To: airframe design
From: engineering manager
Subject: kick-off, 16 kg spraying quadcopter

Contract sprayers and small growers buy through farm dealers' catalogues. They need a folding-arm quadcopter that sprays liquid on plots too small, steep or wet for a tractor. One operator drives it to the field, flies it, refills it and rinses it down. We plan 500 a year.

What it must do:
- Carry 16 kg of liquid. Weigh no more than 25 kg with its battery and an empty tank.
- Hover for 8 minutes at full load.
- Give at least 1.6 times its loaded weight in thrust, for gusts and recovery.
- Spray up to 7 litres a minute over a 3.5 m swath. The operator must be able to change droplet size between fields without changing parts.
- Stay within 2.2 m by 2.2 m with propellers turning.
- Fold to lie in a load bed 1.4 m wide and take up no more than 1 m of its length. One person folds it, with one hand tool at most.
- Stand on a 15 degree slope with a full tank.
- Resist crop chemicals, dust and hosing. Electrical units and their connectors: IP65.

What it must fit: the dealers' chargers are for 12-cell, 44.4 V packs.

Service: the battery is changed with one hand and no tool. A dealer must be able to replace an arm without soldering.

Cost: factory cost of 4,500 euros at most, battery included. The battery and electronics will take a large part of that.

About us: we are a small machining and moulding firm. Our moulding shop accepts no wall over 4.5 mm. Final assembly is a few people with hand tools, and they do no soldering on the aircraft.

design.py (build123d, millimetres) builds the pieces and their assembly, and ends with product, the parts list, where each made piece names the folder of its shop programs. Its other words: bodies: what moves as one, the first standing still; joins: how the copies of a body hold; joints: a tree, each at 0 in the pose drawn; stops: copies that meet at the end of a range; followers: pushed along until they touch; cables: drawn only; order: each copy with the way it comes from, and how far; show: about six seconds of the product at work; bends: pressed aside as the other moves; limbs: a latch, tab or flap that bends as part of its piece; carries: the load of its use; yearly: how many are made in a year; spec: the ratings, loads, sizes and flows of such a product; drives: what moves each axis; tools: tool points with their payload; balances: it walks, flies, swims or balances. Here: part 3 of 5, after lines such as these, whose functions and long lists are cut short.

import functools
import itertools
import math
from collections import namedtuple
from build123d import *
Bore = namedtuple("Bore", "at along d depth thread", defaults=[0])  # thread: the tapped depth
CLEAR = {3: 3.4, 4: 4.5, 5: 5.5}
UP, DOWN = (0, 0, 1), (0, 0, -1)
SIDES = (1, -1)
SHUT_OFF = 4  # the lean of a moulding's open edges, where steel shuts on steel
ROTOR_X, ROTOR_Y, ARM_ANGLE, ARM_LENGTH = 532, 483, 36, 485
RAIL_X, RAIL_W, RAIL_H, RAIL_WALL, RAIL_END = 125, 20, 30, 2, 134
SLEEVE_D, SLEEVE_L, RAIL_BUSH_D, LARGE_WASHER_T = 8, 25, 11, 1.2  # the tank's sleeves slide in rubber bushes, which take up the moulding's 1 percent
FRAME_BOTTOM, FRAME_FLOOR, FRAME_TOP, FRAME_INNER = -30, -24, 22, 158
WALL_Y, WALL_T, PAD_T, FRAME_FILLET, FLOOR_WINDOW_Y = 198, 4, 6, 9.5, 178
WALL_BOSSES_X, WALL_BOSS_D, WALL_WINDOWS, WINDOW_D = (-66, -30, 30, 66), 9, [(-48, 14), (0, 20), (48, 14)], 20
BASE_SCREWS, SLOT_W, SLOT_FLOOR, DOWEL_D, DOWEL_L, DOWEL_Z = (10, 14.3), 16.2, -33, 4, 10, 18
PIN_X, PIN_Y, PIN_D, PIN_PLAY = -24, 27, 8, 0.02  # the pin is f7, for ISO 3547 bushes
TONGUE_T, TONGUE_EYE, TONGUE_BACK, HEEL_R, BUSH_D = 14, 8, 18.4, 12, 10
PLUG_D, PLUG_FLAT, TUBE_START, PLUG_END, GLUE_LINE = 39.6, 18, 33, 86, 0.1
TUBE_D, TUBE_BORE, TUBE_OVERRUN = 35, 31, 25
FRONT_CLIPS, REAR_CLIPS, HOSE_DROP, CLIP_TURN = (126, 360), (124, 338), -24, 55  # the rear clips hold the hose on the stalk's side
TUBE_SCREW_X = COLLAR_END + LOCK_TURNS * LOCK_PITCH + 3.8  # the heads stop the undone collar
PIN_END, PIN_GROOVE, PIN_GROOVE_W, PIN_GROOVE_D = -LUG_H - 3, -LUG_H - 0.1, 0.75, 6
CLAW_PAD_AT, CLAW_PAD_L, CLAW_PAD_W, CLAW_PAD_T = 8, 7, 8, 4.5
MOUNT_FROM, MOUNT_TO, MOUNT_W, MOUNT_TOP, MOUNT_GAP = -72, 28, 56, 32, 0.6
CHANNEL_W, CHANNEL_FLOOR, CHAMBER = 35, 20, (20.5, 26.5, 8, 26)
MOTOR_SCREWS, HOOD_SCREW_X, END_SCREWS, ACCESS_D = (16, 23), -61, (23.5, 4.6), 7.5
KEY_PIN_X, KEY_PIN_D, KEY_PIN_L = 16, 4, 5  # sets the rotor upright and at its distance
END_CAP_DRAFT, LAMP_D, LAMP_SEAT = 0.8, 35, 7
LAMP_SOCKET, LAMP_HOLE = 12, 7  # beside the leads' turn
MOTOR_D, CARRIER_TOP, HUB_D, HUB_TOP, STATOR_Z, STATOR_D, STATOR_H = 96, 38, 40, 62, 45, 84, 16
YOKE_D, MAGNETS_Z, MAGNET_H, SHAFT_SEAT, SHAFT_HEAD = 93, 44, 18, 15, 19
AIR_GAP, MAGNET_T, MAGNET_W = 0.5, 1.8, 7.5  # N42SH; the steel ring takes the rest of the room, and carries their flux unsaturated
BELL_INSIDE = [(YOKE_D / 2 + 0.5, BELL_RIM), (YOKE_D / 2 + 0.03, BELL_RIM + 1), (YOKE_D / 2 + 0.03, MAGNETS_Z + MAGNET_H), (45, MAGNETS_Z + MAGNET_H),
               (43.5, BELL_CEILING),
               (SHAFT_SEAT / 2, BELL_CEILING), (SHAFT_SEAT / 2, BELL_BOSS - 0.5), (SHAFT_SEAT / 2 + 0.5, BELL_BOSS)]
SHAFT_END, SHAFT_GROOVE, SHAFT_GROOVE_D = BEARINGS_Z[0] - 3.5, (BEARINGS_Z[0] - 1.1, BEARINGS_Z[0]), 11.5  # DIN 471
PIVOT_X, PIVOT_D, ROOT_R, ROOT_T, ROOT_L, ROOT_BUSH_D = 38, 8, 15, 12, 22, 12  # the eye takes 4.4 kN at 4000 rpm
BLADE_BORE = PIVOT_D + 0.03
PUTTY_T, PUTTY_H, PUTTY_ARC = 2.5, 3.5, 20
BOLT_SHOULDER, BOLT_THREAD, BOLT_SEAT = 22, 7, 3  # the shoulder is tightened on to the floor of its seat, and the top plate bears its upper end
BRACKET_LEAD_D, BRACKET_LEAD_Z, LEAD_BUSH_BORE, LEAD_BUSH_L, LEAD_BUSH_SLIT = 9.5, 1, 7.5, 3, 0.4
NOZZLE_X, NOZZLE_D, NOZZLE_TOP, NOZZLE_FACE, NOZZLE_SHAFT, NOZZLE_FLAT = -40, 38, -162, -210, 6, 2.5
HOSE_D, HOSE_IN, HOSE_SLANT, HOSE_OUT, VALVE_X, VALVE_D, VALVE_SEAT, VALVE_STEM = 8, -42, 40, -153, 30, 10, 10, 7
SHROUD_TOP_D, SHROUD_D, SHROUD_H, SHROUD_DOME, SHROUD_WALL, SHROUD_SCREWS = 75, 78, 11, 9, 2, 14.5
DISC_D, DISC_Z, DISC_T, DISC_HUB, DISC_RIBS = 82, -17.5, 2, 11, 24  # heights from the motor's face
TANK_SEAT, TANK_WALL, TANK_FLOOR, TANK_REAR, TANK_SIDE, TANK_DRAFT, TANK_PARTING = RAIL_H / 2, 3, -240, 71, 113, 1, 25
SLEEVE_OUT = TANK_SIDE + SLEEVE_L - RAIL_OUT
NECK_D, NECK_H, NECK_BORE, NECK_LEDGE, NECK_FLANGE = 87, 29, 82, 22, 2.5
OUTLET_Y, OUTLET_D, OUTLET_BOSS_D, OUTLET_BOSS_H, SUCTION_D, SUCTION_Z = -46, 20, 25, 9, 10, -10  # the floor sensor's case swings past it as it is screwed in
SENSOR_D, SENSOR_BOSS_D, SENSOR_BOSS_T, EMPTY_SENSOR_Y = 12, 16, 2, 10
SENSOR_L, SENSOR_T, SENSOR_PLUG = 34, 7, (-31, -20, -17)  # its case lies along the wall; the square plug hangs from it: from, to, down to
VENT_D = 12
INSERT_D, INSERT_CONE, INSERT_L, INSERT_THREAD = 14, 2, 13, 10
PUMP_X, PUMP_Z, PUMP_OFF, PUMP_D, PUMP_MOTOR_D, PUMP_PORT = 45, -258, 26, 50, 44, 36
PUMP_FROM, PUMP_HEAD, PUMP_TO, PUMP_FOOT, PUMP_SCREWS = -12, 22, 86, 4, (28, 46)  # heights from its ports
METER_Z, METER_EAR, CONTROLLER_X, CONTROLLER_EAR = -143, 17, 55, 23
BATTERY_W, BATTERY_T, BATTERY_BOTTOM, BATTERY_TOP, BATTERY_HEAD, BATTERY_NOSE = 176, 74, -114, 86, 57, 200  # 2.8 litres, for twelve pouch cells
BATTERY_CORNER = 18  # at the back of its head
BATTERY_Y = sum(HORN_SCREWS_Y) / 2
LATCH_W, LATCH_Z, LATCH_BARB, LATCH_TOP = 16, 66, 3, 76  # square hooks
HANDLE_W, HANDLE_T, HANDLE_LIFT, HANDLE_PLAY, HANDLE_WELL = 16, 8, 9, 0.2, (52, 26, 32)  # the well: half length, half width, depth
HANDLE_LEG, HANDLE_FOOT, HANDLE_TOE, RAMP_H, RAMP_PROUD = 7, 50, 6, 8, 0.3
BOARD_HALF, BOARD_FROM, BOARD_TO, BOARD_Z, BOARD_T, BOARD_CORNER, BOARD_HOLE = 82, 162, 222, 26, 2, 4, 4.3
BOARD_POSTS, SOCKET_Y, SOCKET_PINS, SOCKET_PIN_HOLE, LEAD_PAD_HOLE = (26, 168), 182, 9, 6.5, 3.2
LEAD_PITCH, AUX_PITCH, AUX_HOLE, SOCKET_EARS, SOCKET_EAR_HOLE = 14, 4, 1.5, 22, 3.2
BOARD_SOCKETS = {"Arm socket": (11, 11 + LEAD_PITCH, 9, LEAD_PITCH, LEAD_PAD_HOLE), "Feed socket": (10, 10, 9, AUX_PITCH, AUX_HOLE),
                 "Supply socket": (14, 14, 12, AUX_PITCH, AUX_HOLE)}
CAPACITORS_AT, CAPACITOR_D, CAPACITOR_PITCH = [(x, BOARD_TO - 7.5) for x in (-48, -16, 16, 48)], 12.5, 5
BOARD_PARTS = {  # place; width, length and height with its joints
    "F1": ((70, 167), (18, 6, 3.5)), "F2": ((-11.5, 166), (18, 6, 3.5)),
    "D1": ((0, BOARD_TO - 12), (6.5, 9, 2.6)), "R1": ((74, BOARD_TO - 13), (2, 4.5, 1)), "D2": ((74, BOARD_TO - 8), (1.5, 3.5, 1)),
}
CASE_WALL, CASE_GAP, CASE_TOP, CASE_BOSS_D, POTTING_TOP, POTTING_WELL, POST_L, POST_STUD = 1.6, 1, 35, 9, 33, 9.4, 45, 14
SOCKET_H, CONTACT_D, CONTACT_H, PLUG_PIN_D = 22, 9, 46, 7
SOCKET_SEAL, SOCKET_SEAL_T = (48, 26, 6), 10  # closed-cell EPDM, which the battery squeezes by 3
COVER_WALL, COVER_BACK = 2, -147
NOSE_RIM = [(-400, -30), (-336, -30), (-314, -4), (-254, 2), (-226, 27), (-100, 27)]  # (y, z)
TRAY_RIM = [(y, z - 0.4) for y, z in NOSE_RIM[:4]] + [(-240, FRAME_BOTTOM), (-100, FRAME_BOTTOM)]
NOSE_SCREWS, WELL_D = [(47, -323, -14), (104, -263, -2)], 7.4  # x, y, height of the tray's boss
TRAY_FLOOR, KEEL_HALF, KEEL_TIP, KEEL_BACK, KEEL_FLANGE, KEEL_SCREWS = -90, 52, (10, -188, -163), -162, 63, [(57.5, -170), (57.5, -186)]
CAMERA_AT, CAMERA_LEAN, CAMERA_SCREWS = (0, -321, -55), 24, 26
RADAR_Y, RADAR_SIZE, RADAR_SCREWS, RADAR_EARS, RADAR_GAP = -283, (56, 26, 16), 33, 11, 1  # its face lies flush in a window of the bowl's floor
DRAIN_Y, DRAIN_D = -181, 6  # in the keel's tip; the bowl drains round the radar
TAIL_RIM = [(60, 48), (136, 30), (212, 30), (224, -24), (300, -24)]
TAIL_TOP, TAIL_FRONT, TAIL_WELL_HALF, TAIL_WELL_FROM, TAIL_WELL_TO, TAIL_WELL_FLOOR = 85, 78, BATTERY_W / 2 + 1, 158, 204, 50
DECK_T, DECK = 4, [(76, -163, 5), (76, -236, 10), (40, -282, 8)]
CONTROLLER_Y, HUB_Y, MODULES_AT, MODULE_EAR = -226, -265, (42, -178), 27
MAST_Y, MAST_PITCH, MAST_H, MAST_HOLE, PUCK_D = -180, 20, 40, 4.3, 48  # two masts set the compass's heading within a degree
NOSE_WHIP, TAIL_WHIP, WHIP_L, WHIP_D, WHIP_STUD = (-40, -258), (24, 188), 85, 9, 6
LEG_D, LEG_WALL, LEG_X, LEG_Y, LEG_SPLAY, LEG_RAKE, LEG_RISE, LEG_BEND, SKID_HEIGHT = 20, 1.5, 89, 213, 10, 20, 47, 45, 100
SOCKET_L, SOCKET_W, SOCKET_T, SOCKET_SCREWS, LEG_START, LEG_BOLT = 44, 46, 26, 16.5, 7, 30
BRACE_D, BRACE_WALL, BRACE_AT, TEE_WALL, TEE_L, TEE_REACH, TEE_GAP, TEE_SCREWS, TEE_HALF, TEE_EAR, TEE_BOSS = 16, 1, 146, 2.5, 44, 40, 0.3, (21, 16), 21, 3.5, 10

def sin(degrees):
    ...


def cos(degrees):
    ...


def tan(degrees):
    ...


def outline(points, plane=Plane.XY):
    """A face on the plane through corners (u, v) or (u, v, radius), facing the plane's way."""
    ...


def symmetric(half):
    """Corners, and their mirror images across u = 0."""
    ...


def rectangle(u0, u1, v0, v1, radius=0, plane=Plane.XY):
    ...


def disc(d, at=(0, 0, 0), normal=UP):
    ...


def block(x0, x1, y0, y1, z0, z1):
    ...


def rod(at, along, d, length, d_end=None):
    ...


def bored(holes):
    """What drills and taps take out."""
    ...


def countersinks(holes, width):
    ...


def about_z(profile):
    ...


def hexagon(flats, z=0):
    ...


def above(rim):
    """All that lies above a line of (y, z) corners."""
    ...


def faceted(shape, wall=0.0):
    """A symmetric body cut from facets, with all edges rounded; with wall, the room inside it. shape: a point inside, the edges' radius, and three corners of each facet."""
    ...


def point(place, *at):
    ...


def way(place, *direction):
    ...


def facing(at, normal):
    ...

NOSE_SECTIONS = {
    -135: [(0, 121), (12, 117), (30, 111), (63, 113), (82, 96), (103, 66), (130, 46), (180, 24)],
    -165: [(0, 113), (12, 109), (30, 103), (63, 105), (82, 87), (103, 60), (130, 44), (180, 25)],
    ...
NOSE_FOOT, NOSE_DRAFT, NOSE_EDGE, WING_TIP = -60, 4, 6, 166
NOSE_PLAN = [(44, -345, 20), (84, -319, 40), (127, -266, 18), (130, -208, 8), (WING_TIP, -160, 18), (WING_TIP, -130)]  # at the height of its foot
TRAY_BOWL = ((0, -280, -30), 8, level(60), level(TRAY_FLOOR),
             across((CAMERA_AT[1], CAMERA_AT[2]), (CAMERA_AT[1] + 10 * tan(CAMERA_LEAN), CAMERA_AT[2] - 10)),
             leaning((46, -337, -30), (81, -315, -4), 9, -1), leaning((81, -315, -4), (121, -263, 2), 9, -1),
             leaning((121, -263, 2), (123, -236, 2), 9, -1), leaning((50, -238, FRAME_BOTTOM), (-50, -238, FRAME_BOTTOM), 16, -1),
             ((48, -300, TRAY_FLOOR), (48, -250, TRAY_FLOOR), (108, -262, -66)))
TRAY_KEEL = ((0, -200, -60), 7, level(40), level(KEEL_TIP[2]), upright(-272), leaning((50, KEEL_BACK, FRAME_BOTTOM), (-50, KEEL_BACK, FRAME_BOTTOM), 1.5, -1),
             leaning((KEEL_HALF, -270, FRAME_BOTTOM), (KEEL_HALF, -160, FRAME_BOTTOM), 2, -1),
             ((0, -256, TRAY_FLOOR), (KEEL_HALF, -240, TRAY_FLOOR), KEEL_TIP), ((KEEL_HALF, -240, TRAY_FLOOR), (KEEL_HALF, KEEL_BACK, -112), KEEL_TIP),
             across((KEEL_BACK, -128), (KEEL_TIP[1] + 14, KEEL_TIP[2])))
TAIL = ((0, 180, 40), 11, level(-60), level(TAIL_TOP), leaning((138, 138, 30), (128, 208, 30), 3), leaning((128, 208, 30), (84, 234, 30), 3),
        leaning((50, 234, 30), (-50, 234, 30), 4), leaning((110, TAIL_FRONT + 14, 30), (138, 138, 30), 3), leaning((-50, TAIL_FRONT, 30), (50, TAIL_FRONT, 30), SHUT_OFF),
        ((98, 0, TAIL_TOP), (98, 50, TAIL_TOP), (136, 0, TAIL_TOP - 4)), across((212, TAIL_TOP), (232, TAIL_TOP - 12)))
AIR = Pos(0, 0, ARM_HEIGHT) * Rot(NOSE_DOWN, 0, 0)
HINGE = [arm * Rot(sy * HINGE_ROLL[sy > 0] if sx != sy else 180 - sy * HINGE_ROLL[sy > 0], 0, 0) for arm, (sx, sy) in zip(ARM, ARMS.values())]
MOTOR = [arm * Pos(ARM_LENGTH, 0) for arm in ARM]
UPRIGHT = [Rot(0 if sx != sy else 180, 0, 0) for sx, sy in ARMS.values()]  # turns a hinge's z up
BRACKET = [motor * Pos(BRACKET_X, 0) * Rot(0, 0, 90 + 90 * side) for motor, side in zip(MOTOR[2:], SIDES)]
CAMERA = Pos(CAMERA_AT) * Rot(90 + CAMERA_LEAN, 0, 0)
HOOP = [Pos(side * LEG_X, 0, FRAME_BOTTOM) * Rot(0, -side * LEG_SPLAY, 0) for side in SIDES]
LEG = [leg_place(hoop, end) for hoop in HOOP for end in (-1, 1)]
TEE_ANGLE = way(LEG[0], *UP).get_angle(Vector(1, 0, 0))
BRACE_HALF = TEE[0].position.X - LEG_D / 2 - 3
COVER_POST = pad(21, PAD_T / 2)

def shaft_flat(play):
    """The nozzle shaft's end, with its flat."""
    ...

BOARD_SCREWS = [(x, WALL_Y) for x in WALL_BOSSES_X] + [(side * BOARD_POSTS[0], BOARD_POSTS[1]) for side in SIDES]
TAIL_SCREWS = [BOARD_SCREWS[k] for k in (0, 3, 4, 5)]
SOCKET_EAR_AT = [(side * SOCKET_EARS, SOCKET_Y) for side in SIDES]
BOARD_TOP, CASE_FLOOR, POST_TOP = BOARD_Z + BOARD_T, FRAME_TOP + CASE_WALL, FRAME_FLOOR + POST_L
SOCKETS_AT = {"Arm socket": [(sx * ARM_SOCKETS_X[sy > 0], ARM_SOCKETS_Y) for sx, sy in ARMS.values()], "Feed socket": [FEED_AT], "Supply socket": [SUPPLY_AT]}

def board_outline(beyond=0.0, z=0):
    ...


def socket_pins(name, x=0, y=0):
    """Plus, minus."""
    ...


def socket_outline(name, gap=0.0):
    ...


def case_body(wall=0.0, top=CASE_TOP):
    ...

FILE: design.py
def case_bosses():
    return [rod((x, y, CASE_FLOOR), UP, CASE_BOSS_D, BOARD_Z - CASE_FLOOR) for x, y in BOARD_SCREWS]


def socket_ways(gap=0.0):
    return [Solid.extrude(Pos(x, y, FRAME_TOP) * socket_outline(name, gap), (0, 0, BOARD_Z - FRAME_TOP)) for name, places in SOCKETS_AT.items() for x, y in places]


def make_board_case():
    """An open tray, which lies on the frame's wall and on two posts. The sockets close the holes in its floor."""
    with BuildPart() as part:
        add(case_body())
        add(case_body(CASE_WALL), mode=Mode.SUBTRACT)
        add(case_bosses() + [rod((x, y, POST_TOP), UP, CASE_BOSS_D, FRAME_TOP - POST_TOP) for x, y in BOARD_SCREWS[4:]])
        add(socket_ways(0.1) + [rod((x, y, POST_TOP), UP, CLEAR[4], BOARD_Z - POST_TOP) for x, y in BOARD_SCREWS], mode=Mode.SUBTRACT)
    return part.part


def socket_seal_outline():
    with BuildSketch() as sketch:
        RectangleRounded(*SOCKET_SEAL)
        with Locations(*[(side * SOCKET_PINS, 0) for side in SIDES]):
            Circle(PLUG_PIN_D / 2, mode=Mode.SUBTRACT)
    return sketch.face()


def make_socket_seal():
    """Covers the gap round the socket, and seals each pin up to the battery's head."""
    with BuildPart() as part:
        extrude(socket_seal_outline(), SOCKET_SEAL_T, dir=UP)
    return part.part


MODULE_EARS = [(side * MODULES_AT[0] + end * MODULE_EAR, MODULES_AT[1]) for side in SIDES for end in SIDES] + [(end * MODULE_EAR, HUB_Y) for end in SIDES]
DECK_THREADS = [Bore((x, y, DECK_T), DOWN, d, DECK_T, DECK_T) for d, spots in ((3, MODULE_EARS), (WHIP_STUD, [NOSE_WHIP])) for x, y in spots]
MASTS = [(0, MAST_Y + end * MAST_PITCH / 2) for end in SIDES]


def deck_outline():
    with BuildSketch() as sketch:
        add(outline(symmetric(DECK)))
        for side in SIDES:
            add(rectangle(side * 42, side * 66, -240, -208, 6), mode=Mode.SUBTRACT)
        add(rectangle(-18, 18, CONTROLLER_Y - 9, CONTROLLER_Y + 9, 6), mode=Mode.SUBTRACT)
        with Locations(*[(x, -WALL_Y) for x in WALL_BOSSES_X]):
            Circle(CLEAR[4] / 2, mode=Mode.SUBTRACT)
        with Locations(*MASTS):
            Circle(MAST_HOLE / 2, mode=Mode.SUBTRACT)
    return sketch.face()


def make_deck():
    with BuildPart() as part:
        extrude(deck_outline(), DECK_T, dir=UP)
        add(bored(DECK_THREADS), mode=Mode.SUBTRACT)
    return part.part


# ---------------------------------------------------------------- Covers

NOSE_WELLS = [(side * x, y, z) for x, y, z in [*NOSE_SCREWS, (COVER_POST[0], -COVER_POST[1], FRAME_TOP)] for side in SIDES]
CAMERA_HOLES = [Bore(point(CAMERA, x, 0, 1), way(CAMERA, *DOWN), d, COVER_WALL + 2) for x, d in ((-CAMERA_SCREWS, CLEAR[3]), (CAMERA_SCREWS, CLEAR[3]), (0, 10))]


@functools.cache
def nose_skin(wall=0.0):
    """Lofted through the sections; with wall, the face that lies so far under it."""
    if wall:
        skin = nose_skin()
        inward = -math.copysign(wall, skin.normal_at().Z)
        return Face.make_surface_from_array_of_points([[skin.position_at(i / 70, j / 24) + skin.normal_at(i / 70, j / 24) * inward for i in range(71)] for j in range(25)])
    ribs = [[(x, y, z) for x, z in [*((-x, z) for x, z in half[:0:-1]), *half]] for y, half in NOSE_SECTIONS.items()]
    return Shell.make_loft([Wire([Edge.make_spline(rib, parameters=[x for x, _, _ in rib])]) for rib in ribs]).face()


@functools.cache
def nose_body(wall=0.0):
    """A drafted plan, topped by the skin, with a round edge between them."""
    with BuildPart() as part:
        with BuildSketch(Plane.XY.offset(NOSE_FOOT)):
            add(outline(symmetric(NOSE_PLAN)))
            if wall:
                offset(amount=-wall)
        extrude(amount=190, taper=NOSE_DRAFT)
        add(Solid.extrude(nose_skin(wall), (0, 0, -220)), mode=Mode.INTERSECT)
        add(block(-200, 200, -400, COVER_BACK + 1, NOSE_FOOT, 200), mode=Mode.INTERSECT)
        fillet(part.faces().filter_by(GeomType.BSPLINE).sort_by(SortBy.AREA)[-1].edges().filter_by(lambda edge: edge.center().Y < COVER_BACK + 0.9), NOSE_EDGE - wall)
    return part.part


def nose_reach():
    """All that lies before the cover's rear edge, which leans away from the tank; the wings reach on past the tank's corners."""
    plan = symmetric([(60, COVER_BACK + 5), (100, COVER_BACK), (112, COVER_BACK + 4), (200, COVER_BACK + 4), (200, -400)])
    return Solid.extrude_taper(outline(plan, Plane.XY.offset(NOSE_FOOT)), (0, 0, 190), SHUT_OFF)


def nose_wells(wall=0.0):
    return [rod((x, y, z + COVER_WALL - wall), UP, WELL_D - 0.9 + 2 * wall, 80, WELL_D + 1.2 + 2 * wall) for x, y, z in NOSE_WELLS]


def make_nose_cover():
    with BuildPart() as part:
        add(nose_body())
        add(nose_body(COVER_WALL), mode=Mode.SUBTRACT)
        add(above(NOSE_RIM), mode=Mode.INTERSECT)
        add([post & nose_body(COVER_WALL / 2) for post in nose_wells(COVER_WALL)])
        add(nose_wells() + [rod(at, UP, CLEAR[3], 5) for at in NOSE_WELLS], mode=Mode.SUBTRACT)
        add(nose_reach(), mode=Mode.INTERSECT)
    return part.part


@functools.cache
def tray_body(wall=0.0):
    with BuildPart() as part:
        add(faceted(TRAY_BOWL, wall))
        add(faceted(TRAY_KEEL, wall))
        add(block(-200, 200, -400, 0, 10, 100), mode=Mode.SUBTRACT)
        fillet(new_edges(faceted(TRAY_BOWL, wall), faceted(TRAY_KEEL, wall), combined=part.part).filter_by(lambda edge: edge.center().Z < 9), 2 + wall)
    return part.part


def tray_cores(wall=0.0):
    """The tray's bosses are cored from below."""
    return [rod((x, y, z - 6 + wall), DOWN, 5 + 2 * wall, 90, 7 + 2 * wall) for x, y, z in NOSE_WELLS[:4]]


def radar_outline(gap=0):
    x, y = RADAR_SIZE[0] / 2 + gap, RADAR_SIZE[1] / 2 + gap
    return rectangle(-x, x, -y, y, 4 + gap)

def nose_tray_blank():
    """A bowl for the camera and the radar, and a pointed keel behind it, whose flanges are screwed under the front frame."""
    with BuildPart() as part:
        add(tray_body())
        for side in SIDES:
            extrude(rectangle(side * (KEEL_HALF - 1), side * KEEL_FLANGE, -194, KEEL_BACK - 1, plane=Plane.XY.offset(FRAME_BOTTOM)), -2.5)
        add(tray_body(COVER_WALL), mode=Mode.SUBTRACT)
        add(above(TRAY_RIM), mode=Mode.SUBTRACT)
        add([rod((x, y, z), DOWN, 8.2, 96, 10.4) & tray_body(COVER_WALL / 2) for x, y, z in NOSE_WELLS[:4]])
        add([rod((side * RADAR_SCREWS, RADAR_Y, TRAY_FLOOR + 1), UP, 6.6, RADAR_EARS - 1, 6.2) for side in SIDES])
        extrude(Pos(0, RADAR_Y, TRAY_FLOOR) * radar_outline(RADAR_GAP), 2 * COVER_WALL, dir=UP, mode=Mode.SUBTRACT)
        add(rod((0, DRAIN_Y, KEEL_TIP[2]), UP, DRAIN_D, 2 * COVER_WALL), mode=Mode.SUBTRACT)
        add([rod((side * RADAR_SCREWS, RADAR_Y, TRAY_FLOOR + COVER_WALL), UP, 2.4, 10) for side in SIDES], mode=Mode.SUBTRACT)
        add(tray_cores() + [rod(at, DOWN, 4, 7) for at in NOSE_WELLS[:4]], mode=Mode.SUBTRACT)
        add([rod((side * x, y, FRAME_BOTTOM), DOWN, CLEAR[4], 3) for side in SIDES for x, y in KEEL_SCREWS], mode=Mode.SUBTRACT)
    return part.part


def make_nose_tray():
    with BuildPart() as part:
        add(nose_tray_blank())
        add(bored(CAMERA_HOLES), mode=Mode.SUBTRACT)
    return part.part


def tail_well(wall=0.0):
    """The room of the battery's head; with wall, the outside of the well round it."""
    plan = symmetric([(TAIL_WELL_HALF + wall, 0), (TAIL_WELL_HALF + wall, TAIL_WELL_TO + wall, BATTERY_CORNER + wall)])
    with BuildPart() as part:
        extrude(outline(plan, Plane.XY.offset(TAIL_WELL_FLOOR - wall)), TAIL_TOP, taper=-1)
        fillet(part.faces().sort_by(Axis.Z)[0].edges().filter_by(lambda edge: edge.center().Y > 1), 2 + wall)
    return part.part


@functools.cache
def tail_body(wall=0.0):
    with BuildPart() as part:
        add(faceted(TAIL, wall))
        add(tail_well(wall), mode=Mode.SUBTRACT)
        fillet(part.edges(Select.NEW).filter_by(lambda edge: edge.bounding_box().max.Z > TAIL_WELL_FLOOR + 3), COVER_WALL + 1 - wall)
    return part.part


def tail_bay():
    """Before the well the cover is open to the battery's body, and each cheek to the hook that stands in it."""
    lean = tan(SHUT_OFF)
    side = [(0, 0), (TAIL_WELL_FROM + TAIL_WELL_FLOOR * lean, 0), (TAIL_WELL_FROM - (TAIL_TOP - TAIL_WELL_FLOOR) * lean, TAIL_TOP), (0, TAIL_TOP)]
    return Solid.extrude(outline(side, Plane.YZ.offset(-TAIL_WELL_HALF - 8)), (2 * TAIL_WELL_HALF + 16, 0, 0))


def make_tail_cover():
    """Lies over the distribution board, and its cheeks reach forward to the tank; the battery's head sinks into its well, flush with its top."""
    with BuildPart() as part:
        add(tail_body())
        add(tail_body(COVER_WALL), mode=Mode.SUBTRACT)
        add(tail_bay() & faceted(TAIL, COVER_WALL), mode=Mode.SUBTRACT)
        add(block(-TAIL_WELL_HALF, TAIL_WELL_HALF, 0, BATTERY_Y, 0, TAIL_TOP), mode=Mode.SUBTRACT)
        add(above(TAIL_RIM), mode=Mode.INTERSECT)
        extrude(rectangle(-19, 19, SOCKET_Y - 9, SOCKET_Y + 9, 2, Plane.XY.offset(TAIL_WELL_FLOOR)), -COVER_WALL, mode=Mode.SUBTRACT)
        add([rod((x, y, TAIL_WELL_FLOOR), DOWN, CLEAR[4], COVER_WALL) for x, y in TAIL_SCREWS], mode=Mode.SUBTRACT)
    return part.part


# ---------------------------------------------------------------- Landing gear


def hoop_corners():
    """The hoop's corners in its own plane: leg, foot and knee at each end. Both feet touch the floor, and the skid is level."""
    place = AIR * HOOP[0]
    height = lambda p: point(place, *p).Z
    slope = Vector(0, way(place, 0, 1, 0).Z, way(place, *UP).Z)
    corners = []
    for end in (-1, 1):
        top, leg, rise = Vector(0, end * LEG_Y, 0), Vector(0, end * sin(LEG_RAKE), -cos(LEG_RAKE)), Vector(0, -end * cos(LEG_RISE), sin(LEG_RISE))
        centre = (rise - leg).normalized() * (LEG_BEND / sin(rise.get_angle(-leg) / 2))
        foot = top + leg * ((LEG_D / 2 + LEG_BEND * slope.length - height(top + centre)) / slope.dot(leg))
        corners.append([top + leg * LEG_START, foot, foot + rise * ((SKID_HEIGHT - height(foot)) / slope.dot(rise))])
    return corners[0] + corners[1][::-1]


def hoop_holes(k):
    return [Bore(point(HOOP[k].inverse() * leg, 0, LEG_D, LEG_BOLT), way(HOOP[k].inverse() * leg, 0, -1, 0), 5.2, 2 * LEG_D) for leg in LEG[2 * k:2 * k + 2]]


def hoop(k):
    corners = hoop_corners()
    with BuildPart() as part:
        with BuildLine():
            FilletPolyline(*corners, radius=LEG_BEND)
        with BuildSketch(Plane(corners[0], z_dir=corners[1] - corners[0])):
            Circle(LEG_D / 2)
            Circle(LEG_D / 2 - LEG_WALL, mode=Mode.SUBTRACT)
        sweep()
        add(bored(hoop_holes(k)), mode=Mode.SUBTRACT)
    return part.part


def make_left_hoop():
    return hoop(0)


def make_right_hoop():
    return hoop(1)


SOCKET_FACE = Plane((0, 0, 0), z_dir=way(LEG[0].inverse(), *DOWN))
SOCKET_HOLES = [Bore((side * SOCKET_SCREWS, 0, 0), SOCKET_FACE.z_dir, 5, 14, 11) for side in SIDES] + [Bore((0, SOCKET_T / 2, LEG_BOLT), (0, -1, 0), 5.2, SOCKET_T)]


SOCKET_MOUTH, SOCKET_MOUTH_D = Bore((0, 0, SOCKET_L), DOWN, LEG_D + 0.2, 2), 22


def socket_section():
    with BuildSketch() as sketch:
        RectangleRounded(SOCKET_W, SOCKET_T, 6)
        Circle(SOCKET_MOUTH.d / 2, mode=Mode.SUBTRACT)
    return sketch.face()


def make_leg_socket():
    """A length of extrusion, mitred to the leg's slant."""
    with BuildPart() as part:
        extrude(Pos(0, 0, SOCKET_L) * socket_section(), 2 * SOCKET_L, dir=DOWN)
        split(bisect_by=SOCKET_FACE)
        add(bored(SOCKET_HOLES) + countersinks([SOCKET_MOUTH], (SOCKET_MOUTH_D - SOCKET_MOUTH.d) / 2), mode=Mode.SUBTRACT)
    return part.part


def make_brace():
    with BuildPart() as part:
        with BuildSketch(Plane.YZ):
            Circle(BRACE_D / 2)
            Circle(BRACE_D / 2 - BRACE_WALL, mode=Mode.SUBTRACT)
        extrude(amount=BRACE_HALF, both=True)
    return part.part


TEE_LEG = Vector(-cos(TEE_ANGLE), -sin(TEE_ANGLE), 0)
TEE_BOLTS = [(TEE_SCREWS[0] + side * TEE_SCREWS[1] * cos(TEE_ANGLE), side * TEE_SCREWS[1]) for side in SIDES]


def tee_tubes(wall=0.0, past=0.0):
    return [rod(-TEE_LEG * (TEE_L / 2 + past), TEE_LEG, LEG_D + 2 * wall, TEE_L + 2 * past), rod((0, 0, 0), (1, 0, 0), BRACE_D + 2 * wall, TEE_REACH + past)]


def tee_half(boss, hole):
    with BuildPart() as part:
        add(tee_tubes(TEE_WALL))
        ends = [(side * TEE_HALF * cos(TEE_ANGLE), side * TEE_HALF) for side in SIDES]
        ears = [(x + 4, side * TEE_HALF, 5) for (x, _), side in zip(TEE_BOLTS, SIDES)]
        extrude(outline([ends[0], ears[0], (TEE_REACH - 1, 7), (TEE_REACH - 1, -7), ears[1], ends[1]]), TEE_EAR, taper=2)
        add([rod((x, y, 0), UP, 6.6, boss, 6.2) for x, y in TEE_BOLTS])
        add(tee_tubes(past=2) + [rod((x, y, 0), UP, hole, boss, hole + 0.2) for x, y in TEE_BOLTS], mode=Mode.SUBTRACT)
        split(bisect_by=Plane.XY.offset(TEE_GAP))
    return part.part


def make_tee_left():
    return tee_half(TEE_EAR, CLEAR[3])


def make_tee_right():
    with BuildPart() as part:
        add(tee_half(TEE_BOSS, 2.3).mirror(Plane.XY))
    return part.part


# ---------------------------------------------------------------- Bought parts

CAP_HEADS = {3: (5.5, 2.5), 4: (7, 3), 5: (8.5, 4)}  # ISO 4762: head, key
BUTTON_HEADS = {3: (5.7, 1.65, 2), 4: (7.6, 2.2, 2.5), 5: (9.5, 2.75, 3)}  # ISO 7380: head, height, key
LOCK_NUTS = {5: (8, 4.7, 6.2)}  # ISO 7040: across flats, hexagon's height, height


def make_screw(standard):
    kind, size = standard.split()
    d, length = map(float, size.lstrip("M").split("x"))
    if kind == "ISO4762":
        (head, key), height = CAP_HEADS[d], d
        crown = [(head / 2, 0.9 * d), (0.45 * head, d)]
    elif kind == "ISO7380":
        head, height, key = BUTTON_HEADS[d]
        crown = [(head / 2, 0.15 * height), (0.45 * head, 0.4 * height), (0.62 * key, height)]
    else:
        head, height, key = 5.5, 2.4, 1.8
        crown = [(head / 2, 1.4), (1.8, height)]
    tip = (0.3, 2.3) if kind == "TAPPING" else (0.38 * d, 0.12 * d)
    with BuildPart() as part:
        revolve(about_z([(0, -length), (tip[0], -length), (d / 2, tip[1] - length), (d / 2, 0), (head / 2, 0), *crown, (0, height)]), Axis.Z)
        extrude(hexagon(key, height), -0.55 * height, mode=Mode.SUBTRACT)
    return part.part


def make_lock_nut(d):
    flats, body, height = LOCK_NUTS[d]
    with BuildPart() as part:
        extrude(hexagon(flats), body)
        add(rod((0, 0, body), UP, 0.94 * flats, height - body, 0.8 * flats))
        add(rod((0, 0, 0), UP, d, height), mode=Mode.SUBTRACT)
    return part.part


def make_ring(bore, outside, height, z=0):
    with BuildPart() as part:
        revolve(rectangle(bore / 2, outside / 2, z, z + height, plane=Plane.XZ), Axis.Z)
    return part.part


def make_spring_washer(bore, outside, thickness, gap):
    """Bowed, and drawn 0.2 into what it presses."""
    r, crown = outside / 2, gap + 0.2 - thickness
    with BuildPart() as part:
        with BuildSketch(Plane.XZ):
            with BuildLine():
                under, over = (ThreePointArc((-r, z), (0, z + crown), (r, z)) for z in (0, thickness))
                Line(under @ 0, over @ 0)
                Line(under @ 1, over @ 1)
            make_face()
        extrude(amount=r, both=True)
        revolve(rectangle(bore / 2, r - 0.01, -1, gap + 1, plane=Plane.XZ), Axis.Z, mode=Mode.INTERSECT)
    return part.part


def make_o_ring(bore, cord):
    with BuildPart() as part:
        Torus((bore + cord) / 2, cord / 2)
    return part.part


def make_set_screw(d, length):
    with BuildPart() as part:
        revolve(about_z([(0, -length), (0.38 * d, -length), (d / 2, 0.12 * d - length), (d / 2, 0), (0, 0)]), Axis.Z)
        extrude(hexagon(d / 2), -1.5, mode=Mode.SUBTRACT)
    return part.part


def make_dowel():
    with BuildPart() as part:
        Cylinder(DOWEL_D / 2, DOWEL_L, align=(Align.CENTER, Align.CENTER, Align.MIN))
        chamfer(part.edges().filter_by(GeomType.CIRCLE), 0.4)
    return part.part


def make_diamond_pin():
    """Its shank is m6. Its f7 head is relieved along x, toward the round dowel, and so takes up 0.04 either way in their distance."""
    r, land, neck = DOWEL_D / 2, DOWEL_D / 8, DOWEL_L / 2 - 0.5
    shank, head = r + 0.005, r - 0.01
    with BuildPart() as part:
        revolve(about_z([(0, 0), (shank - 0.4, 0), (shank, 0.4), (shank, neck), (head, neck), (head, DOWEL_L - 0.4), (head - 0.4, DOWEL_L), (0, DOWEL_L)]), Axis.Z)
        for side in SIDES:
            relief = [(side * u, v) for u, v in ((land, r), (r - land, 0), (land, -r), (r + 1, -r), (r + 1, r))]
            extrude(outline(relief, Plane.XY.offset(neck)), DOWEL_L, mode=Mode.SUBTRACT)
    return part.part


def make_key_pin():
    r = KEY_PIN_D / 2 + 0.02
    with BuildPart() as part:
        revolve(about_z([(0, -KEY_PIN_L), (r - 0.4, -KEY_PIN_L), (r, 0.6 - KEY_PIN_L), (r, 0), (3.5, 0), (3.3, 2.3, 2.6), (0, 2.6)]), Axis.Z)
    return part.part


def make_tank_insert():
    r = INSERT_D / 2
    with BuildPart() as part:
        revolve(about_z([(0, 0), (r + INSERT_CONE, 0), (r, -INSERT_CONE), (r, -INSERT_L, 2), (0, -INSERT_L)]), Axis.Z)
        add(rod((0, 0, 0), DOWN, 5, INSERT_THREAD), mode=Mode.SUBTRACT)
    return part.part


def make_rail_bush():
    """Its flange is squeezed by 0.5 under the tank screw's washer."""
    flange = SLEEVE_OUT + 0.5
    with BuildPart() as part:
        revolve(about_z([(SLEEVE_D / 2, flange), (7.5, flange), (7.5, 0), (RAIL_BUSH_D / 2 + 0.1, 0), (RAIL_BUSH_D / 2 + 0.1, 0.6 - RAIL_W),
                         (RAIL_BUSH_D / 2 - 0.5, -RAIL_W), (SLEEVE_D / 2, -RAIL_W)]), Axis.Z)
    return part.part


def make_standoff(length, stud):
    with BuildPart() as part:
        extrude(hexagon(7), length)
        add(rod((0, 0, 0), DOWN, 4, stud))
        add(rod((0, 0, length), DOWN, 4, 12), mode=Mode.SUBTRACT)
    return part.part


def make_rivet_nut():
    with BuildPart() as part:
        revolve(about_z([(2.35, 1), (4.5, 1), (4.5, 0), (2.98, 0), (2.98, -10), (2, -10), (2, -5.5), (2.35, -5.5)]), Axis.Z)
    return part.part


def make_claw_pad():
    with BuildPart() as part:
        extrude(rectangle(-CLAW_PAD_L / 2, CLAW_PAD_L / 2, -CLAW_PAD_W / 2, CLAW_PAD_W / 2), CLAW_PAD_T)
    return part.part


def make_hinge_bush():
    """ISO 3547, as it sits in its H7 eye."""
    bore, outside = (PIN_D + PIN_PLAY) / 2, BUSH_D / 2 + 0.01
    with BuildPart() as part:
        revolve(about_z([(bore, 0.5), (bore + 0.5, 1), (7.5, 1), (7.5, 0), (outside, 0), (outside, -5.9), (BUSH_D / 2 - 0.2, -6.5), (bore, -6.5)]), Axis.Z)
    return part.part


def make_pin_clip():
    with BuildPart() as part:
        with BuildSketch():
            Circle(6)
            Circle(PIN_GROOVE_D / 2, mode=Mode.SUBTRACT)
            add(outline([(0, -2.6), (7, -3.4), (7, 3.4), (0, 2.6)]), mode=Mode.SUBTRACT)
        extrude(amount=0.7)
    return part.part


def stalk_holes(k):
    """In a rear arm's tube: one for the bracket's key screw, and one for the nozzle's lead."""
    ring = (HINGE[k + 2] * UPRIGHT[k + 2]).inverse() * BRACKET[k]
    return [Bore(ring.position, way(ring, *DOWN), 4.1, TUBE_D), Bore(point(ring, 0, 0, BRACKET_LEAD_Z), way(ring, 0, 1, 0), BRACKET_LEAD_D, TUBE_D)]


def key_hole(k):
    mount = (HINGE[k] * UPRIGHT[k]).inverse() * MOTOR[k]
    return Bore(point(mount, KEY_PIN_X, 0, 0), way(mount, *UP), KEY_PIN_D + 0.1, TUBE_D)


def make_arm_tube(holes):
    """The front one has the key pin's hole for either side."""
    holes = [*holes, Bore((TUBE_SCREW_X, -TUBE_D, 0), (0, 1, 0), 4.1, 2 * TUBE_D)]
    with BuildPart() as part:
        revolve(rectangle(TUBE_START, ARM_LENGTH + TUBE_OVERRUN, TUBE_BORE / 2, TUBE_D / 2), Axis.X)
        add(bored(holes), mode=Mode.SUBTRACT)
    return part.part


def make_hose_clip():
    with BuildPart() as part:
        with BuildSketch(Plane.YZ):
            Circle(TUBE_D / 2 + 0.8)
            add(rectangle(-3, 3, HOSE_DROP, 0))
            with Locations((0, HOSE_DROP)):
                Circle(HOSE_D / 2 + 1.2)
                Circle(HOSE_D / 2 + 0.2, mode=Mode.SUBTRACT)
            Circle(TUBE_D / 2, mode=Mode.SUBTRACT)
        extrude(amount=2.5, both=True)
    return part.part


def make_lead_bush():
    """Keeps the nozzle's lead off the edges of the bracket's holes. It is larger when free, and springs against its hole."""
    bore, r = LEAD_BUSH_BORE / 2, BRACKET_LEAD_D / 2 + 0.02
    with BuildPart() as part:
        revolve(about_z([(bore, 0), (r, 0), (r, 0.5 - LEAD_BUSH_L), (r - 0.2, -LEAD_BUSH_L), (bore, -LEAD_BUSH_L)]), Axis.Z)
        extrude(rectangle(0, BRACKET_LEAD_D, -LEAD_BUSH_SLIT / 2, LEAD_BUSH_SLIT / 2), LEAD_BUSH_L, dir=DOWN, mode=Mode.SUBTRACT)
    return part.part


def make_grommet(hole, panel):
    bore, lip = hole / 2 - 1.5, hole / 2 + 2
    half = [(bore, panel / 2 + 2), (lip - 1.5, panel / 2 + 2), (lip, panel / 2), (hole / 2, panel / 2)]
    with BuildPart() as part:
        revolve(about_z([*half, *((r, -z) for r, z in half[::-1])]), Axis.Z)
    return part.part


CONTROLLER_END, CONTROLLER_Z, CONTROLLER_TOP, POWER_Y, POWER_PITCH, POWER_GRIP = -14, 26, MOUNT_TOP - 0.5, -5.5, 11, 14
POWER_SOCKET = Pos(CONTROLLER_END, POWER_Y, CONTROLLER_Z) * Rot(90, 90, 0)
PHASE_SOCKET, PHASE_PLUG = Pos(-56.5, 0, CONTROLLER_TOP), (9, 21, 8)
# Each voltage has its own plug, which fits no other socket: those of one size differ in the angle from their flat to their keyway.
PLUGS = {  # nose, length of the grip, keyway
    "Signal plug": (5, 7, 90), "Module plug": (5, 7, 135), "Lead plug": (5, 7, 180), "Video plug": (5, 7, 225), "Sensor plug": (5, 7, 270),
    "Motor plug": (7, 9, 180), "Plus plug": (7, 10, 90), "Minus plug": (7, 10, 270),
    "Antenna plug": (3, 6, None), "Lamp plug": (4, 6, 180), "Feed plug": (6, 8, 180), "Supply plug": (10, 12, 180),
}
SOCKETS = {  # for the round plugs, in each unit's coordinates
    "Speed controller": [(plug, facing((CONTROLLER_END, y, z), (1, 0, 0))) for plug, y, z in (("Signal plug", 8.7, 24), ("Lamp plug", 13.9, 28.3))],
    "Arm lamp": [("Lamp plug", facing((LAMP_SOCKET, 0, 0), DOWN))],
    "Spray controller": [*(("Motor plug", Pos(x, side * 17, 20)) for x in (10, -10) for side in SIDES), ("Supply plug", Pos(10, 0, 20)),
                         ("Sensor plug", Pos(-10, 5.5, 20)), ("Lead plug", Pos(-10, -5.5, 20)), ("Sensor plug", Pos(-1, 10, 20))],
    "Flight controller": [*(("Signal plug", facing((side * 33, y, 9), (side, 0, 0))) for y in (-6, 3) for side in SIDES), ("Module plug", Pos(16, 12, 17)),
                          ("Lead plug", Pos(-21, 12, 17)), ("Lead plug", Pos(0, -12, 17)), ("Sensor plug", Pos(0, 6, 17)), ("Sensor plug", Pos(21, -10, 17))],
    "CAN hub": [("Lead plug", facing((x, -13, 7), (0, -1, 0))) for x in (-12, 0, 12)],
    "Power module": [("Feed plug", Pos(10, -2, 18))],
    "Receiver": [("Video plug", Pos(-8, 0, 13)), *(("Antenna plug", Pos(-17, -end * 6, 13)) for end in SIDES)],
    "Arm socket": [(plug, Pos(*pin, BOARD_SOCKETS["Arm socket"][2])) for plug, pin in zip(("Plus plug", "Minus plug"), socket_pins("Arm socket"))],
    **{f"{kind} socket": [(f"{kind} plug", Pos(0, 0, BOARD_SOCKETS[f"{kind} socket"][2]))] for kind in ("Feed", "Supply")},
}


def plug_nose(plug, tight=0.0):
    d, _, keyway = PLUGS[plug]
    face = disc(d + tight)
    if keyway:
        face = face - rectangle(0.4 * d + tight / 2, d, -d, d) - Rot(0, 0, keyway) * rectangle(0.3 * d + tight / 2, d, tight / 2 - 0.1 * d, 0.1 * d - tight / 2)
    return Solid.extrude(face, (0, 0, -d))


def phase_nose(tight=0.0):
    """Keyed by a cut corner."""
    x, y = 3.2 + tight / 2, 9.5 + tight / 2
    return Solid.extrude(outline([(-x, -y), (x, -y), (x, y - 2), (x - 2, y), (-x, y)]), (0, 0, -8))


def power_nose(tight=0.0):
    """XT90: keyed by two cut corners."""
    x, y = 9.2 + tight / 2, 3.9 + tight / 2
    return Solid.extrude(outline([(-x, -y), (x - 2.5, -y), (x, 2.5 - y), (x, y - 2.5), (x - 2.5, y), (-x, y)]), (0, 0, -10))


def with_sockets(name, case):
    with BuildPart() as part:
        add(case)
        add([socket * plug_nose(plug) for plug, socket in SOCKETS[name]], mode=Mode.SUBTRACT)
    return part.part


def make_round_plug(plug):
    d, grip, _ = PLUGS[plug]
    with BuildPart() as part:
        revolve(about_z([(0, 0), (0.66 * d, 0), (0.66 * d, grip - 2), (d / 2, grip), (0, grip)]), Axis.Z)
        add(plug_nose(plug, 0.02))
    return part.part


def make_power_plug():
    """It passes through the hinge's bore, so that an arm comes off without cutting a lead."""
    with BuildPart() as part:
        extrude(rectangle(-10.4, 10.4, -5, 5, 2.5), POWER_GRIP)
        add(power_nose(0.06))
    return part.part


def make_phase_plug():
    length, width, height = PHASE_PLUG
    with BuildPart() as part:
        extrude(rectangle(-length / 2, length / 2, -width / 2, width / 2, 1.5), height)
        add(phase_nose(0.06))
    return part.part


def make_speed_controller():
    with BuildPart() as part:
        add(block(MOUNT_FROM, CONTROLLER_END, 0.6 - CHANNEL_W / 2, CHANNEL_W / 2 - 0.6, CHANNEL_FLOOR, CONTROLLER_TOP))
        add([rod((HOOD_SCREW_X - 4.7, y, CONTROLLER_TOP), UP, 8, 12) for y in (-12.6, -4.2, 4.2, 12.6)])
        add([POWER_SOCKET * power_nose(), PHASE_SOCKET * phase_nose()], mode=Mode.SUBTRACT)
    return with_sockets("Speed controller", part.part)


def make_arm_lamp():
    with BuildPart() as part:
        revolve(about_z([(0, 0), (LAMP_D / 2 - 0.05, 0, 1.2), (LAMP_D / 2 - 0.05, LAMP_SEAT), (LAMP_D / 2 - 3, LAMP_SEAT + 2, 4), (0, LAMP_SEAT + 3)]), Axis.Z)
    return with_sockets("Arm lamp", part.part)


def make_stator():
    slots = 24
    with BuildPart() as part:
        with BuildSketch(Plane.XY.offset(STATOR_Z)):
            Circle(STATOR_D / 2)
            Circle(HUB_D / 2 + 0.01, mode=Mode.SUBTRACT)
            with PolarLocations(STATOR_D / 2 - 6, slots, 180 / slots):
                Rectangle(16, 1.4, mode=Mode.SUBTRACT)
        extrude(amount=STATOR_H)
        coil = Solid.extrude(rectangle(-2.8, 2.8, STATOR_Z - 3, STATOR_Z + STATOR_H + 3, 2, Plane.YZ.offset(28)), (12, 0, 0))
        with PolarLocations(0, slots):
            add(coil)
    return part.part


def make_magnet_ring():
    poles, inner = 28, STATOR_D / 2 + AIR_GAP
    with BuildPart() as part:
        with BuildSketch(Plane.XY.offset(MAGNETS_Z)):
            Circle(YOKE_D / 2)
            Circle(inner + MAGNET_T, mode=Mode.SUBTRACT)
            with PolarLocations(inner, poles):
                Rectangle(MAGNET_T + 0.3, MAGNET_W, align=(Align.MIN, Align.CENTER))
        extrude(amount=MAGNET_H)
    return part.part


def make_balance_putty():
    """It lies against the rim, under the magnet ring."""
    r = BELL_INSIDE[1][0]
    with BuildPart() as part:
        revolve(rectangle(r - PUTTY_T, r, MAGNETS_Z - PUTTY_H, MAGNETS_Z, plane=Plane.XZ), Axis.Z, PUTTY_ARC)
    return part.part


def make_shaft_circlip():
    with BuildPart() as part:
        with BuildSketch():
            with Locations((-0.3, 0)):
                Circle(7.2)
            with Locations((6.7, 2.2), (6.7, -2.2)):
                Circle(1.45)
                Circle(0.7, mode=Mode.SUBTRACT)
            Circle(SHAFT_GROOVE_D / 2, mode=Mode.SUBTRACT)
            add(rectangle(0, 9, -0.6, 0.6), mode=Mode.SUBTRACT)
        extrude(amount=1)
    return part.part


def make_blade_bush():
    with BuildPart() as part:
        revolve(rectangle(BLADE_BORE / 2, ROOT_BUSH_D / 2, -ROOT_T / 2, ROOT_T / 2, plane=Plane.XZ), Axis.Z)
    return part.part


def make_blade_bolt():
    r, tip = PIVOT_D / 2 - 0.02, -BOLT_SHOULDER - BOLT_THREAD
    with BuildPart() as part:
        revolve(about_z([(0, 3), (6, 3), (7, 2), (7, 0), (r, 0), (r, -BOLT_SHOULDER), (3, -BOLT_SHOULDER), (3, tip), (0, tip)]), Axis.Z)
        extrude(hexagon(4, 3), -2.5, mode=Mode.SUBTRACT)
    return part.part


def make_nozzle_motor():
    r, top = NOZZLE_D / 2, NOZZLE_TOP - NOZZLE_FACE
    with BuildPart() as part:
        revolve(about_z([(NOZZLE_SHAFT / 2 + 0.03, 0), (r + 1, 0), (r + 1, 5), (r, 6), (r, top - 1), (r - 1, top), (0, top), (0, 30),
                         (NOZZLE_SHAFT / 2 + 0.03, 30)]), Axis.Z)
        add([rod((0, side * SHROUD_SCREWS, 0), UP, 3, 7) for side in SIDES], mode=Mode.SUBTRACT)
    return part.part


def make_nozzle_shaft():
    end = DISC_Z + DISC_T
    with BuildPart() as part:
        add(rod((0, 0, end + 10), UP, NOZZLE_SHAFT, 19.9 - end))
        extrude(Pos(0, 0, end) * shaft_flat(0), 10, dir=UP)
        add(rod((0, 0, end), UP, 3, 8), mode=Mode.SUBTRACT)
    return part.part


def make_check_valve():
    """Its elbow lies in the stalk's head, which keeps the nozzle from turning and from dropping."""
    stem, inlet = VALVE_SEAT - VALVE_STEM, HOSE_OUT - NOZZLE_FACE
    with BuildPart() as part:
        revolve(about_z([(0, stem), (VALVE_D / 2, stem), (VALVE_D / 2, VALVE_SEAT), (5.8, VALVE_SEAT), (5.8, inlet + 6), (0, inlet + 7)]), Axis.Z)
        extrude(hexagon(12, VALVE_SEAT), 6)
        add(rod((0, 0, inlet), (-1, 0, 0), HOSE_D + 2.4, 11))
        add([rod((0, 0, stem), UP, 5, inlet - stem), rod((3, 0, inlet), (-1, 0, 0), HOSE_D + 0.2, 14)], mode=Mode.SUBTRACT)
    return part.part


def make_filler_strainer():
    r = NECK_BORE / 2
    with BuildPart() as part:
        revolve(about_z([(0, -58), (30, -58), (r - 3, 0), (r - 0.3, 0), (r - 0.3, 2), (r - 4, 2), (29, -57), (0, -57)]), Axis.Z)
        slot = block(20, r, -1.2, 1.2, -52, -10)
        with PolarLocations(0, 12):
            add(slot, mode=Mode.SUBTRACT)
    return part.part


def make_cap_vent():
    with BuildPart() as part:
        revolve(about_z([(1, -8), (VENT_D / 2 - 0.6, -8), (VENT_D / 2 + 0.5, -5.2), (VENT_D / 2 + 0.5, -4.55), (VENT_D / 2, -4.55), (VENT_D / 2, 0), (8.5, 0),
                         (8.5, 2), (6, 3.5), (1, 3.5)]), Axis.Z)
    return part.part


OUTLET_THREAD, OUTLET_MOUTH = OUTLET_BOSS_H + TANK_WALL, 18


def make_outlet_boss():
    r = OUTLET_BOSS_D / 2
    with BuildPart() as part:
        revolve(about_z([(OUTLET_D / 2, TANK_WALL), (r, TANK_WALL), (r, 0), (17, 0), (17, -3), (15, -3), (15, -OUTLET_BOSS_H), (OUTLET_D / 2, -OUTLET_BOSS_H)]), Axis.Z)
    return part.part


def make_tank_outlet():
    """Unscrewed, it drains the tank and brings its strainer out."""
    r, top = OUTLET_D / 2, OUTLET_THREAD + 20
    with BuildPart() as part:
        revolve(about_z([(0, top), (r - 2, top), (r - 1.5, OUTLET_THREAD), (r, OUTLET_THREAD), (r, 0), (14, 0), (14, -2.5), (r, -2.5), (r, -18), (0, -18)]), Axis.Z)
        extrude(hexagon(13, -18), -4)
        add(rod((-OUTLET_MOUTH, 0, SUCTION_Z), (1, 0, 0), SUCTION_D + 3.6, 2 * OUTLET_MOUTH))
        add([rod((0, 0, -16), UP, 13, top + 14), rod((-OUTLET_MOUTH, 0, SUCTION_Z), (1, 0, 0), SUCTION_D + 0.2, 2 * OUTLET_MOUTH)], mode=Mode.SUBTRACT)
        slot = block(0, r, -0.8, 0.8, OUTLET_THREAD + 0.5, top - 3)
        with PolarLocations(0, 12):
            add(slot, mode=Mode.SUBTRACT)
    return part.part


def make_sensor_boss():
    with BuildPart() as part:
        revolve(about_z([(SENSOR_D / 2, -7), (SENSOR_BOSS_D / 2, -7), (SENSOR_BOSS_D / 2, 0), (11, 0), (11, SENSOR_BOSS_T), (SENSOR_D / 2, SENSOR_BOSS_T)]), Axis.Z)
    return part.part


def make_level_sensor():
    """A probe on a square head, with a flat case for its circuit."""
    head, (start, end, drop) = SENSOR_D / 2 + 0.5, SENSOR_PLUG
    with BuildPart() as part:
        extrude(outline([(head, head), (-head, head), (-head - 3, 4.5), (-SENSOR_L, 4.5), (-SENSOR_L, -4.5), (start, -4.5), (start, drop), (end, drop), (end + 3, -head),
                         (head, -head)]), SENSOR_T)
        chamfer(part.faces().sort_by(Axis.Z)[-1].edges(), 0.8)
        revolve(about_z([(0, -14), (SENSOR_D / 2 - 1, -14), (SENSOR_D / 2, -10), (SENSOR_D / 2, 0), (0, 0)]), Axis.Z)
    return part.part


ROTOR_D, ROTOR_SHAFT, ROTOR_FROM, ROTOR_TO = 20, 6, 16, 78


def make_pump():
    """Its diaphragms and their valves, which pump air as well as liquid, are not drawn"""
    r, motor, (ear, foot) = PUMP_D / 2, PUMP_MOTOR_D / 2, PUMP_SCREWS
    with BuildPart() as part:
        revolve(about_z([(0, PUMP_FROM), (r - 3, PUMP_FROM), (r, PUMP_FROM + 3), (r, PUMP_HEAD), (motor, PUMP_HEAD + 8), (motor, PUMP_TO - 2), (motor - 2, PUMP_TO),
                         (0, PUMP_TO)]), Axis.Z)
        add([rod((0, 0, 0), (end, 0, 0), hose + 4, PUMP_PORT) for end, hose in ((-1, SUCTION_D), (1, HOSE_D))])
        add([block(-PUMP_OFF, PUMP_FOOT - PUMP_OFF, -ear - 5, ear + 5, foot - 8, foot + 8), block(-PUMP_OFF, -15, -10, 10, foot - 8, foot + 8)])
        add([rod((0, 0, 0), (end, 0, 0), hose + 0.2, PUMP_PORT) for end, hose in ((-1, SUCTION_D), (1, HOSE_D))], mode=Mode.SUBTRACT)
        add([rod((0, 0, -7), UP, 30, 14), rod((0, 0, 7), UP, ROTOR_SHAFT + 0.06, ROTOR_FROM),
             rod((0, 0, ROTOR_FROM), UP, ROTOR_D + 0.06, ROTOR_TO - ROTOR_FROM)], mode=Mode.SUBTRACT)
        add([rod((-PUMP_OFF, end * ear, foot), (1, 0, 0), CLEAR[4], 5) for end in SIDES], mode=Mode.SUBTRACT)
    return part.part


def make_pump_rotor():
    with BuildPart() as part:
        extrude(disc(ROTOR_D, (0, 0, ROTOR_FROM + 0.1)), ROTOR_TO - ROTOR_FROM - 0.2)
        add(rod((0, 0, 7), UP, ROTOR_SHAFT, ROTOR_FROM))
    return part.part


def cased(length, width, height, ear):
    """A sealed case on z = 0, with an ear for an M3 screw at each end of x."""
    with BuildPart() as part:
        extrude(rectangle(-length / 2, length / 2, -width / 2, width / 2, 3), height)
        chamfer(part.faces().sort_by(Axis.Z)[-1].edges(), 1)
        extrude(rectangle(-ear - 4, ear + 4, -5, 5, 3), 3)
        add([rod((end * ear, 0, 0), UP, CLEAR[3], 3) for end in SIDES], mode=Mode.SUBTRACT)
    return part.part


METER_PORTS, METER_H = (21, 8), 30  # inlets, outlets


def make_flow_meter():
    with BuildPart() as part:
        add(cased(26, 60, METER_H, METER_EAR))
        for side in SIDES:
            add([rod((0, side * y, METER_H), UP, HOSE_D + 4, 8) for y in METER_PORTS])
            add([*(rod((0, side * y, 14), UP, HOSE_D + 0.2, METER_H) for y in METER_PORTS), block(-3, 3, *sorted(side * y for y in METER_PORTS), 10, 18)],
                mode=Mode.SUBTRACT)
    return part.part


def make_flight_controller():
    with BuildPart() as part:
        extrude(rectangle(-32, 32, -22, 22, 4), 17)
        chamfer(part.faces().sort_by(Axis.Z)[-1].edges(), 1.5)
        add([block(side * 32 - 1, side * 32 + 1, -15, 15, 4, 13) for side in SIDES])
    return with_sockets("Flight controller", part.part)


def make_damping_pad():
    with BuildPart() as part:
        extrude(rectangle(-30, 30, -20, 20, 3), 3)
    return part.part


PUCK_THREADS = [Bore((x, y - MAST_Y, 0), UP, 4, 7.5, 7.5) for x, y in MASTS]

def make_satellite_antenna():
    """Its lead leaves toward the nose."""
    with BuildPart() as part:
        revolve(about_z([(0, 0), (PUCK_D / 2, 0), (PUCK_D / 2, 12, 5), (0, 14)]), Axis.Z)
        add(bored(PUCK_THREADS), mode=Mode.SUBTRACT)
    return part.part


def make_radio_antenna():
    """Its lead leaves through the stud."""
    with BuildPart() as part:
        revolve(about_z([(0, -WHIP_STUD), (WHIP_STUD / 2, -WHIP_STUD), (WHIP_STUD / 2, 0), (WHIP_D / 2, 0), (WHIP_D / 2 - 1, WHIP_L, 3), (0, WHIP_L)]), Axis.Z)
        extrude(hexagon(10), 5)
    return part.part


CAMERA_DEPTH, HEAD_LAMPS = 15, 31


def make_camera():
    with BuildPart() as part:
        extrude(rectangle(-45, 45, -14, 14, 11), CAMERA_DEPTH)
        chamfer(part.faces().sort_by(Axis.Z)[-1].edges(), 2)
        add(rod((0, 0, CAMERA_DEPTH), UP, 19, 3, 17))
        add([rod((0, 0, CAMERA_DEPTH + 1), UP, 8, 2, 13), *(rod((side * HEAD_LAMPS, 0, CAMERA_DEPTH - 4), UP, 15, 4) for side in SIDES)], mode=Mode.SUBTRACT)
        add([rod((side * CAMERA_SCREWS, 0, 0), UP, 3, 8) for side in SIDES], mode=Mode.SUBTRACT)
    return part.part


def make_head_lamp():
    with BuildPart() as part:
        revolve(about_z([(0, 0), (7.5, 0), (7.5, 3.5), (5, 5.5, 4), (0, 6)]), Axis.Z)
    return part.part


def make_radar():
    with BuildPart() as part:
        extrude(Pos(0, 0, -RADAR_EARS) * radar_outline(), RADAR_SIZE[2], dir=UP)
        extrude(rectangle(-RADAR_SCREWS - 4, RADAR_SCREWS + 4, -5, 5, 3), 3)
        add([rod((side * RADAR_SCREWS, 0, 0), UP, CLEAR[3], 3) for side in SIDES], mode=Mode.SUBTRACT)
    return part.part


SOCKET_THREADS = [Bore((side * SOCKET_EARS, 0, 0), UP, 3, 8, 8) for side in SIDES]


def battery_socket_body():
    with BuildPart() as part:
        extrude(rectangle(-18, 18, -8, 8, 2), SOCKET_H)
        extrude(rectangle(-SOCKET_EARS - 4, SOCKET_EARS + 4, -5, 5, 3), 9)
    return part.part


def make_battery_socket():
    """Screwed to the board, so that no plugging force reaches the solder."""
    with BuildPart() as part:
        add(battery_socket_body())
        add([rod((side * SOCKET_PINS, 0, 0), UP, CONTACT_D, SOCKET_H) for side in SIDES] + bored(SOCKET_THREADS), mode=Mode.SUBTRACT)
    return part.part


def make_board_socket(name):
    """Its mouths are on top, and its pins reach down through the board."""
    height, _, hole = BOARD_SOCKETS[name][2:]
    with BuildPart() as part:
        extrude(socket_outline(name), height, dir=UP)
        add([rod((x, y, 0), DOWN, hole - 0.2, BOARD_T + 1) for x, y in socket_pins(name)])
    return with_sockets(name, part.part)


def make_board_potting():
    """Poured under vacuum, with a plug in each screw's hole."""
    pins = [rod((x, y, BOARD_TOP), UP, BOARD_SOCKETS[name][4] - 0.2, 1) for name, places in SOCKETS_AT.items() for at in places for x, y in socket_pins(name, *at)]
    with BuildPart() as part:
        add(case_body(CASE_WALL, POTTING_TOP))
        extrude(board_outline(z=BOARD_Z), BOARD_T, mode=Mode.SUBTRACT)
        add(case_bosses() + socket_ways() + pins + [rod((x, y, BOARD_TOP), UP, POTTING_WELL, 9) for x, y in BOARD_SCREWS], mode=Mode.SUBTRACT)
        add(Pos(0, SOCKET_Y, BOARD_TOP) * battery_socket_body(), mode=Mode.SUBTRACT)
        add([Pos(*at, BOARD_TOP) * block(-w / 2, w / 2, -l / 2, l / 2, 0, h) for at, (w, l, h) in BOARD_PARTS.values()], mode=Mode.SUBTRACT)
        for x, y in CAPACITORS_AT:
            add([rod((x, y, BOARD_TOP), UP, CAPACITOR_D, 9), *(rod((x + side * CAPACITOR_PITCH / 2, y, BOARD_Z), DOWN, 1.6, 1.3) for side in SIDES)], mode=Mode.SUBTRACT)
        add([rod((side * SOCKET_PINS, SOCKET_Y, BOARD_Z), DOWN, SOCKET_PIN_HOLE - 0.3, 1.5) for side in SIDES], mode=Mode.SUBTRACT)
        add([rod((x, y, BOARD_Z), DOWN, *BUTTON_HEADS[3][:2]) for x, y in SOCKET_EAR_AT], mode=Mode.SUBTRACT)
    return part.part


def make_socket_contact():
    """The bare pins are on the airframe, which is dead without its battery."""
    tail, pin = SOCKET_PIN_HOLE / 2 - 0.15, PLUG_PIN_D / 2
    with BuildPart() as part:
        revolve(about_z([(0, -BOARD_T - 1.5), (tail, -BOARD_T - 1.5), (tail, 0), (CONTACT_D / 2, 0), (CONTACT_D / 2, SOCKET_H), (pin, SOCKET_H), (pin, CONTACT_H - 2),
                         (pin - 1.2, CONTACT_H), (0, CONTACT_H)]), Axis.Z)
    return part.part


LEG_OUT = BATTERY_W / 2 - LATCH_BARB
LEG_IN = LEG_OUT - HANDLE_LEG


def handle_room():
    """In the battery's head: a groove for the handle, a slot for each leg, and a pocket whose ceiling stops its toe."""
    half, leg = BATTERY_W / 2, HANDLE_LEG / 2 + HANDLE_PLAY
    rooms = [(0, half, HANDLE_W / 2 + HANDLE_PLAY, BATTERY_TOP - HANDLE_T - HANDLE_PLAY, BATTERY_TOP), (LEG_IN - HANDLE_PLAY, half, leg, HANDLE_FOOT, BATTERY_TOP),
             (LEG_IN - HANDLE_TOE - HANDLE_PLAY, LEG_IN, leg, HANDLE_FOOT, HANDLE_FOOT + HANDLE_TOE + HANDLE_LIFT)]
    return [block(*sorted((side * x0, side * x1)), BATTERY_Y - y, BATTERY_Y + y, z0, z1) for side in SIDES for x0, x1, y, z0, z1 in rooms]
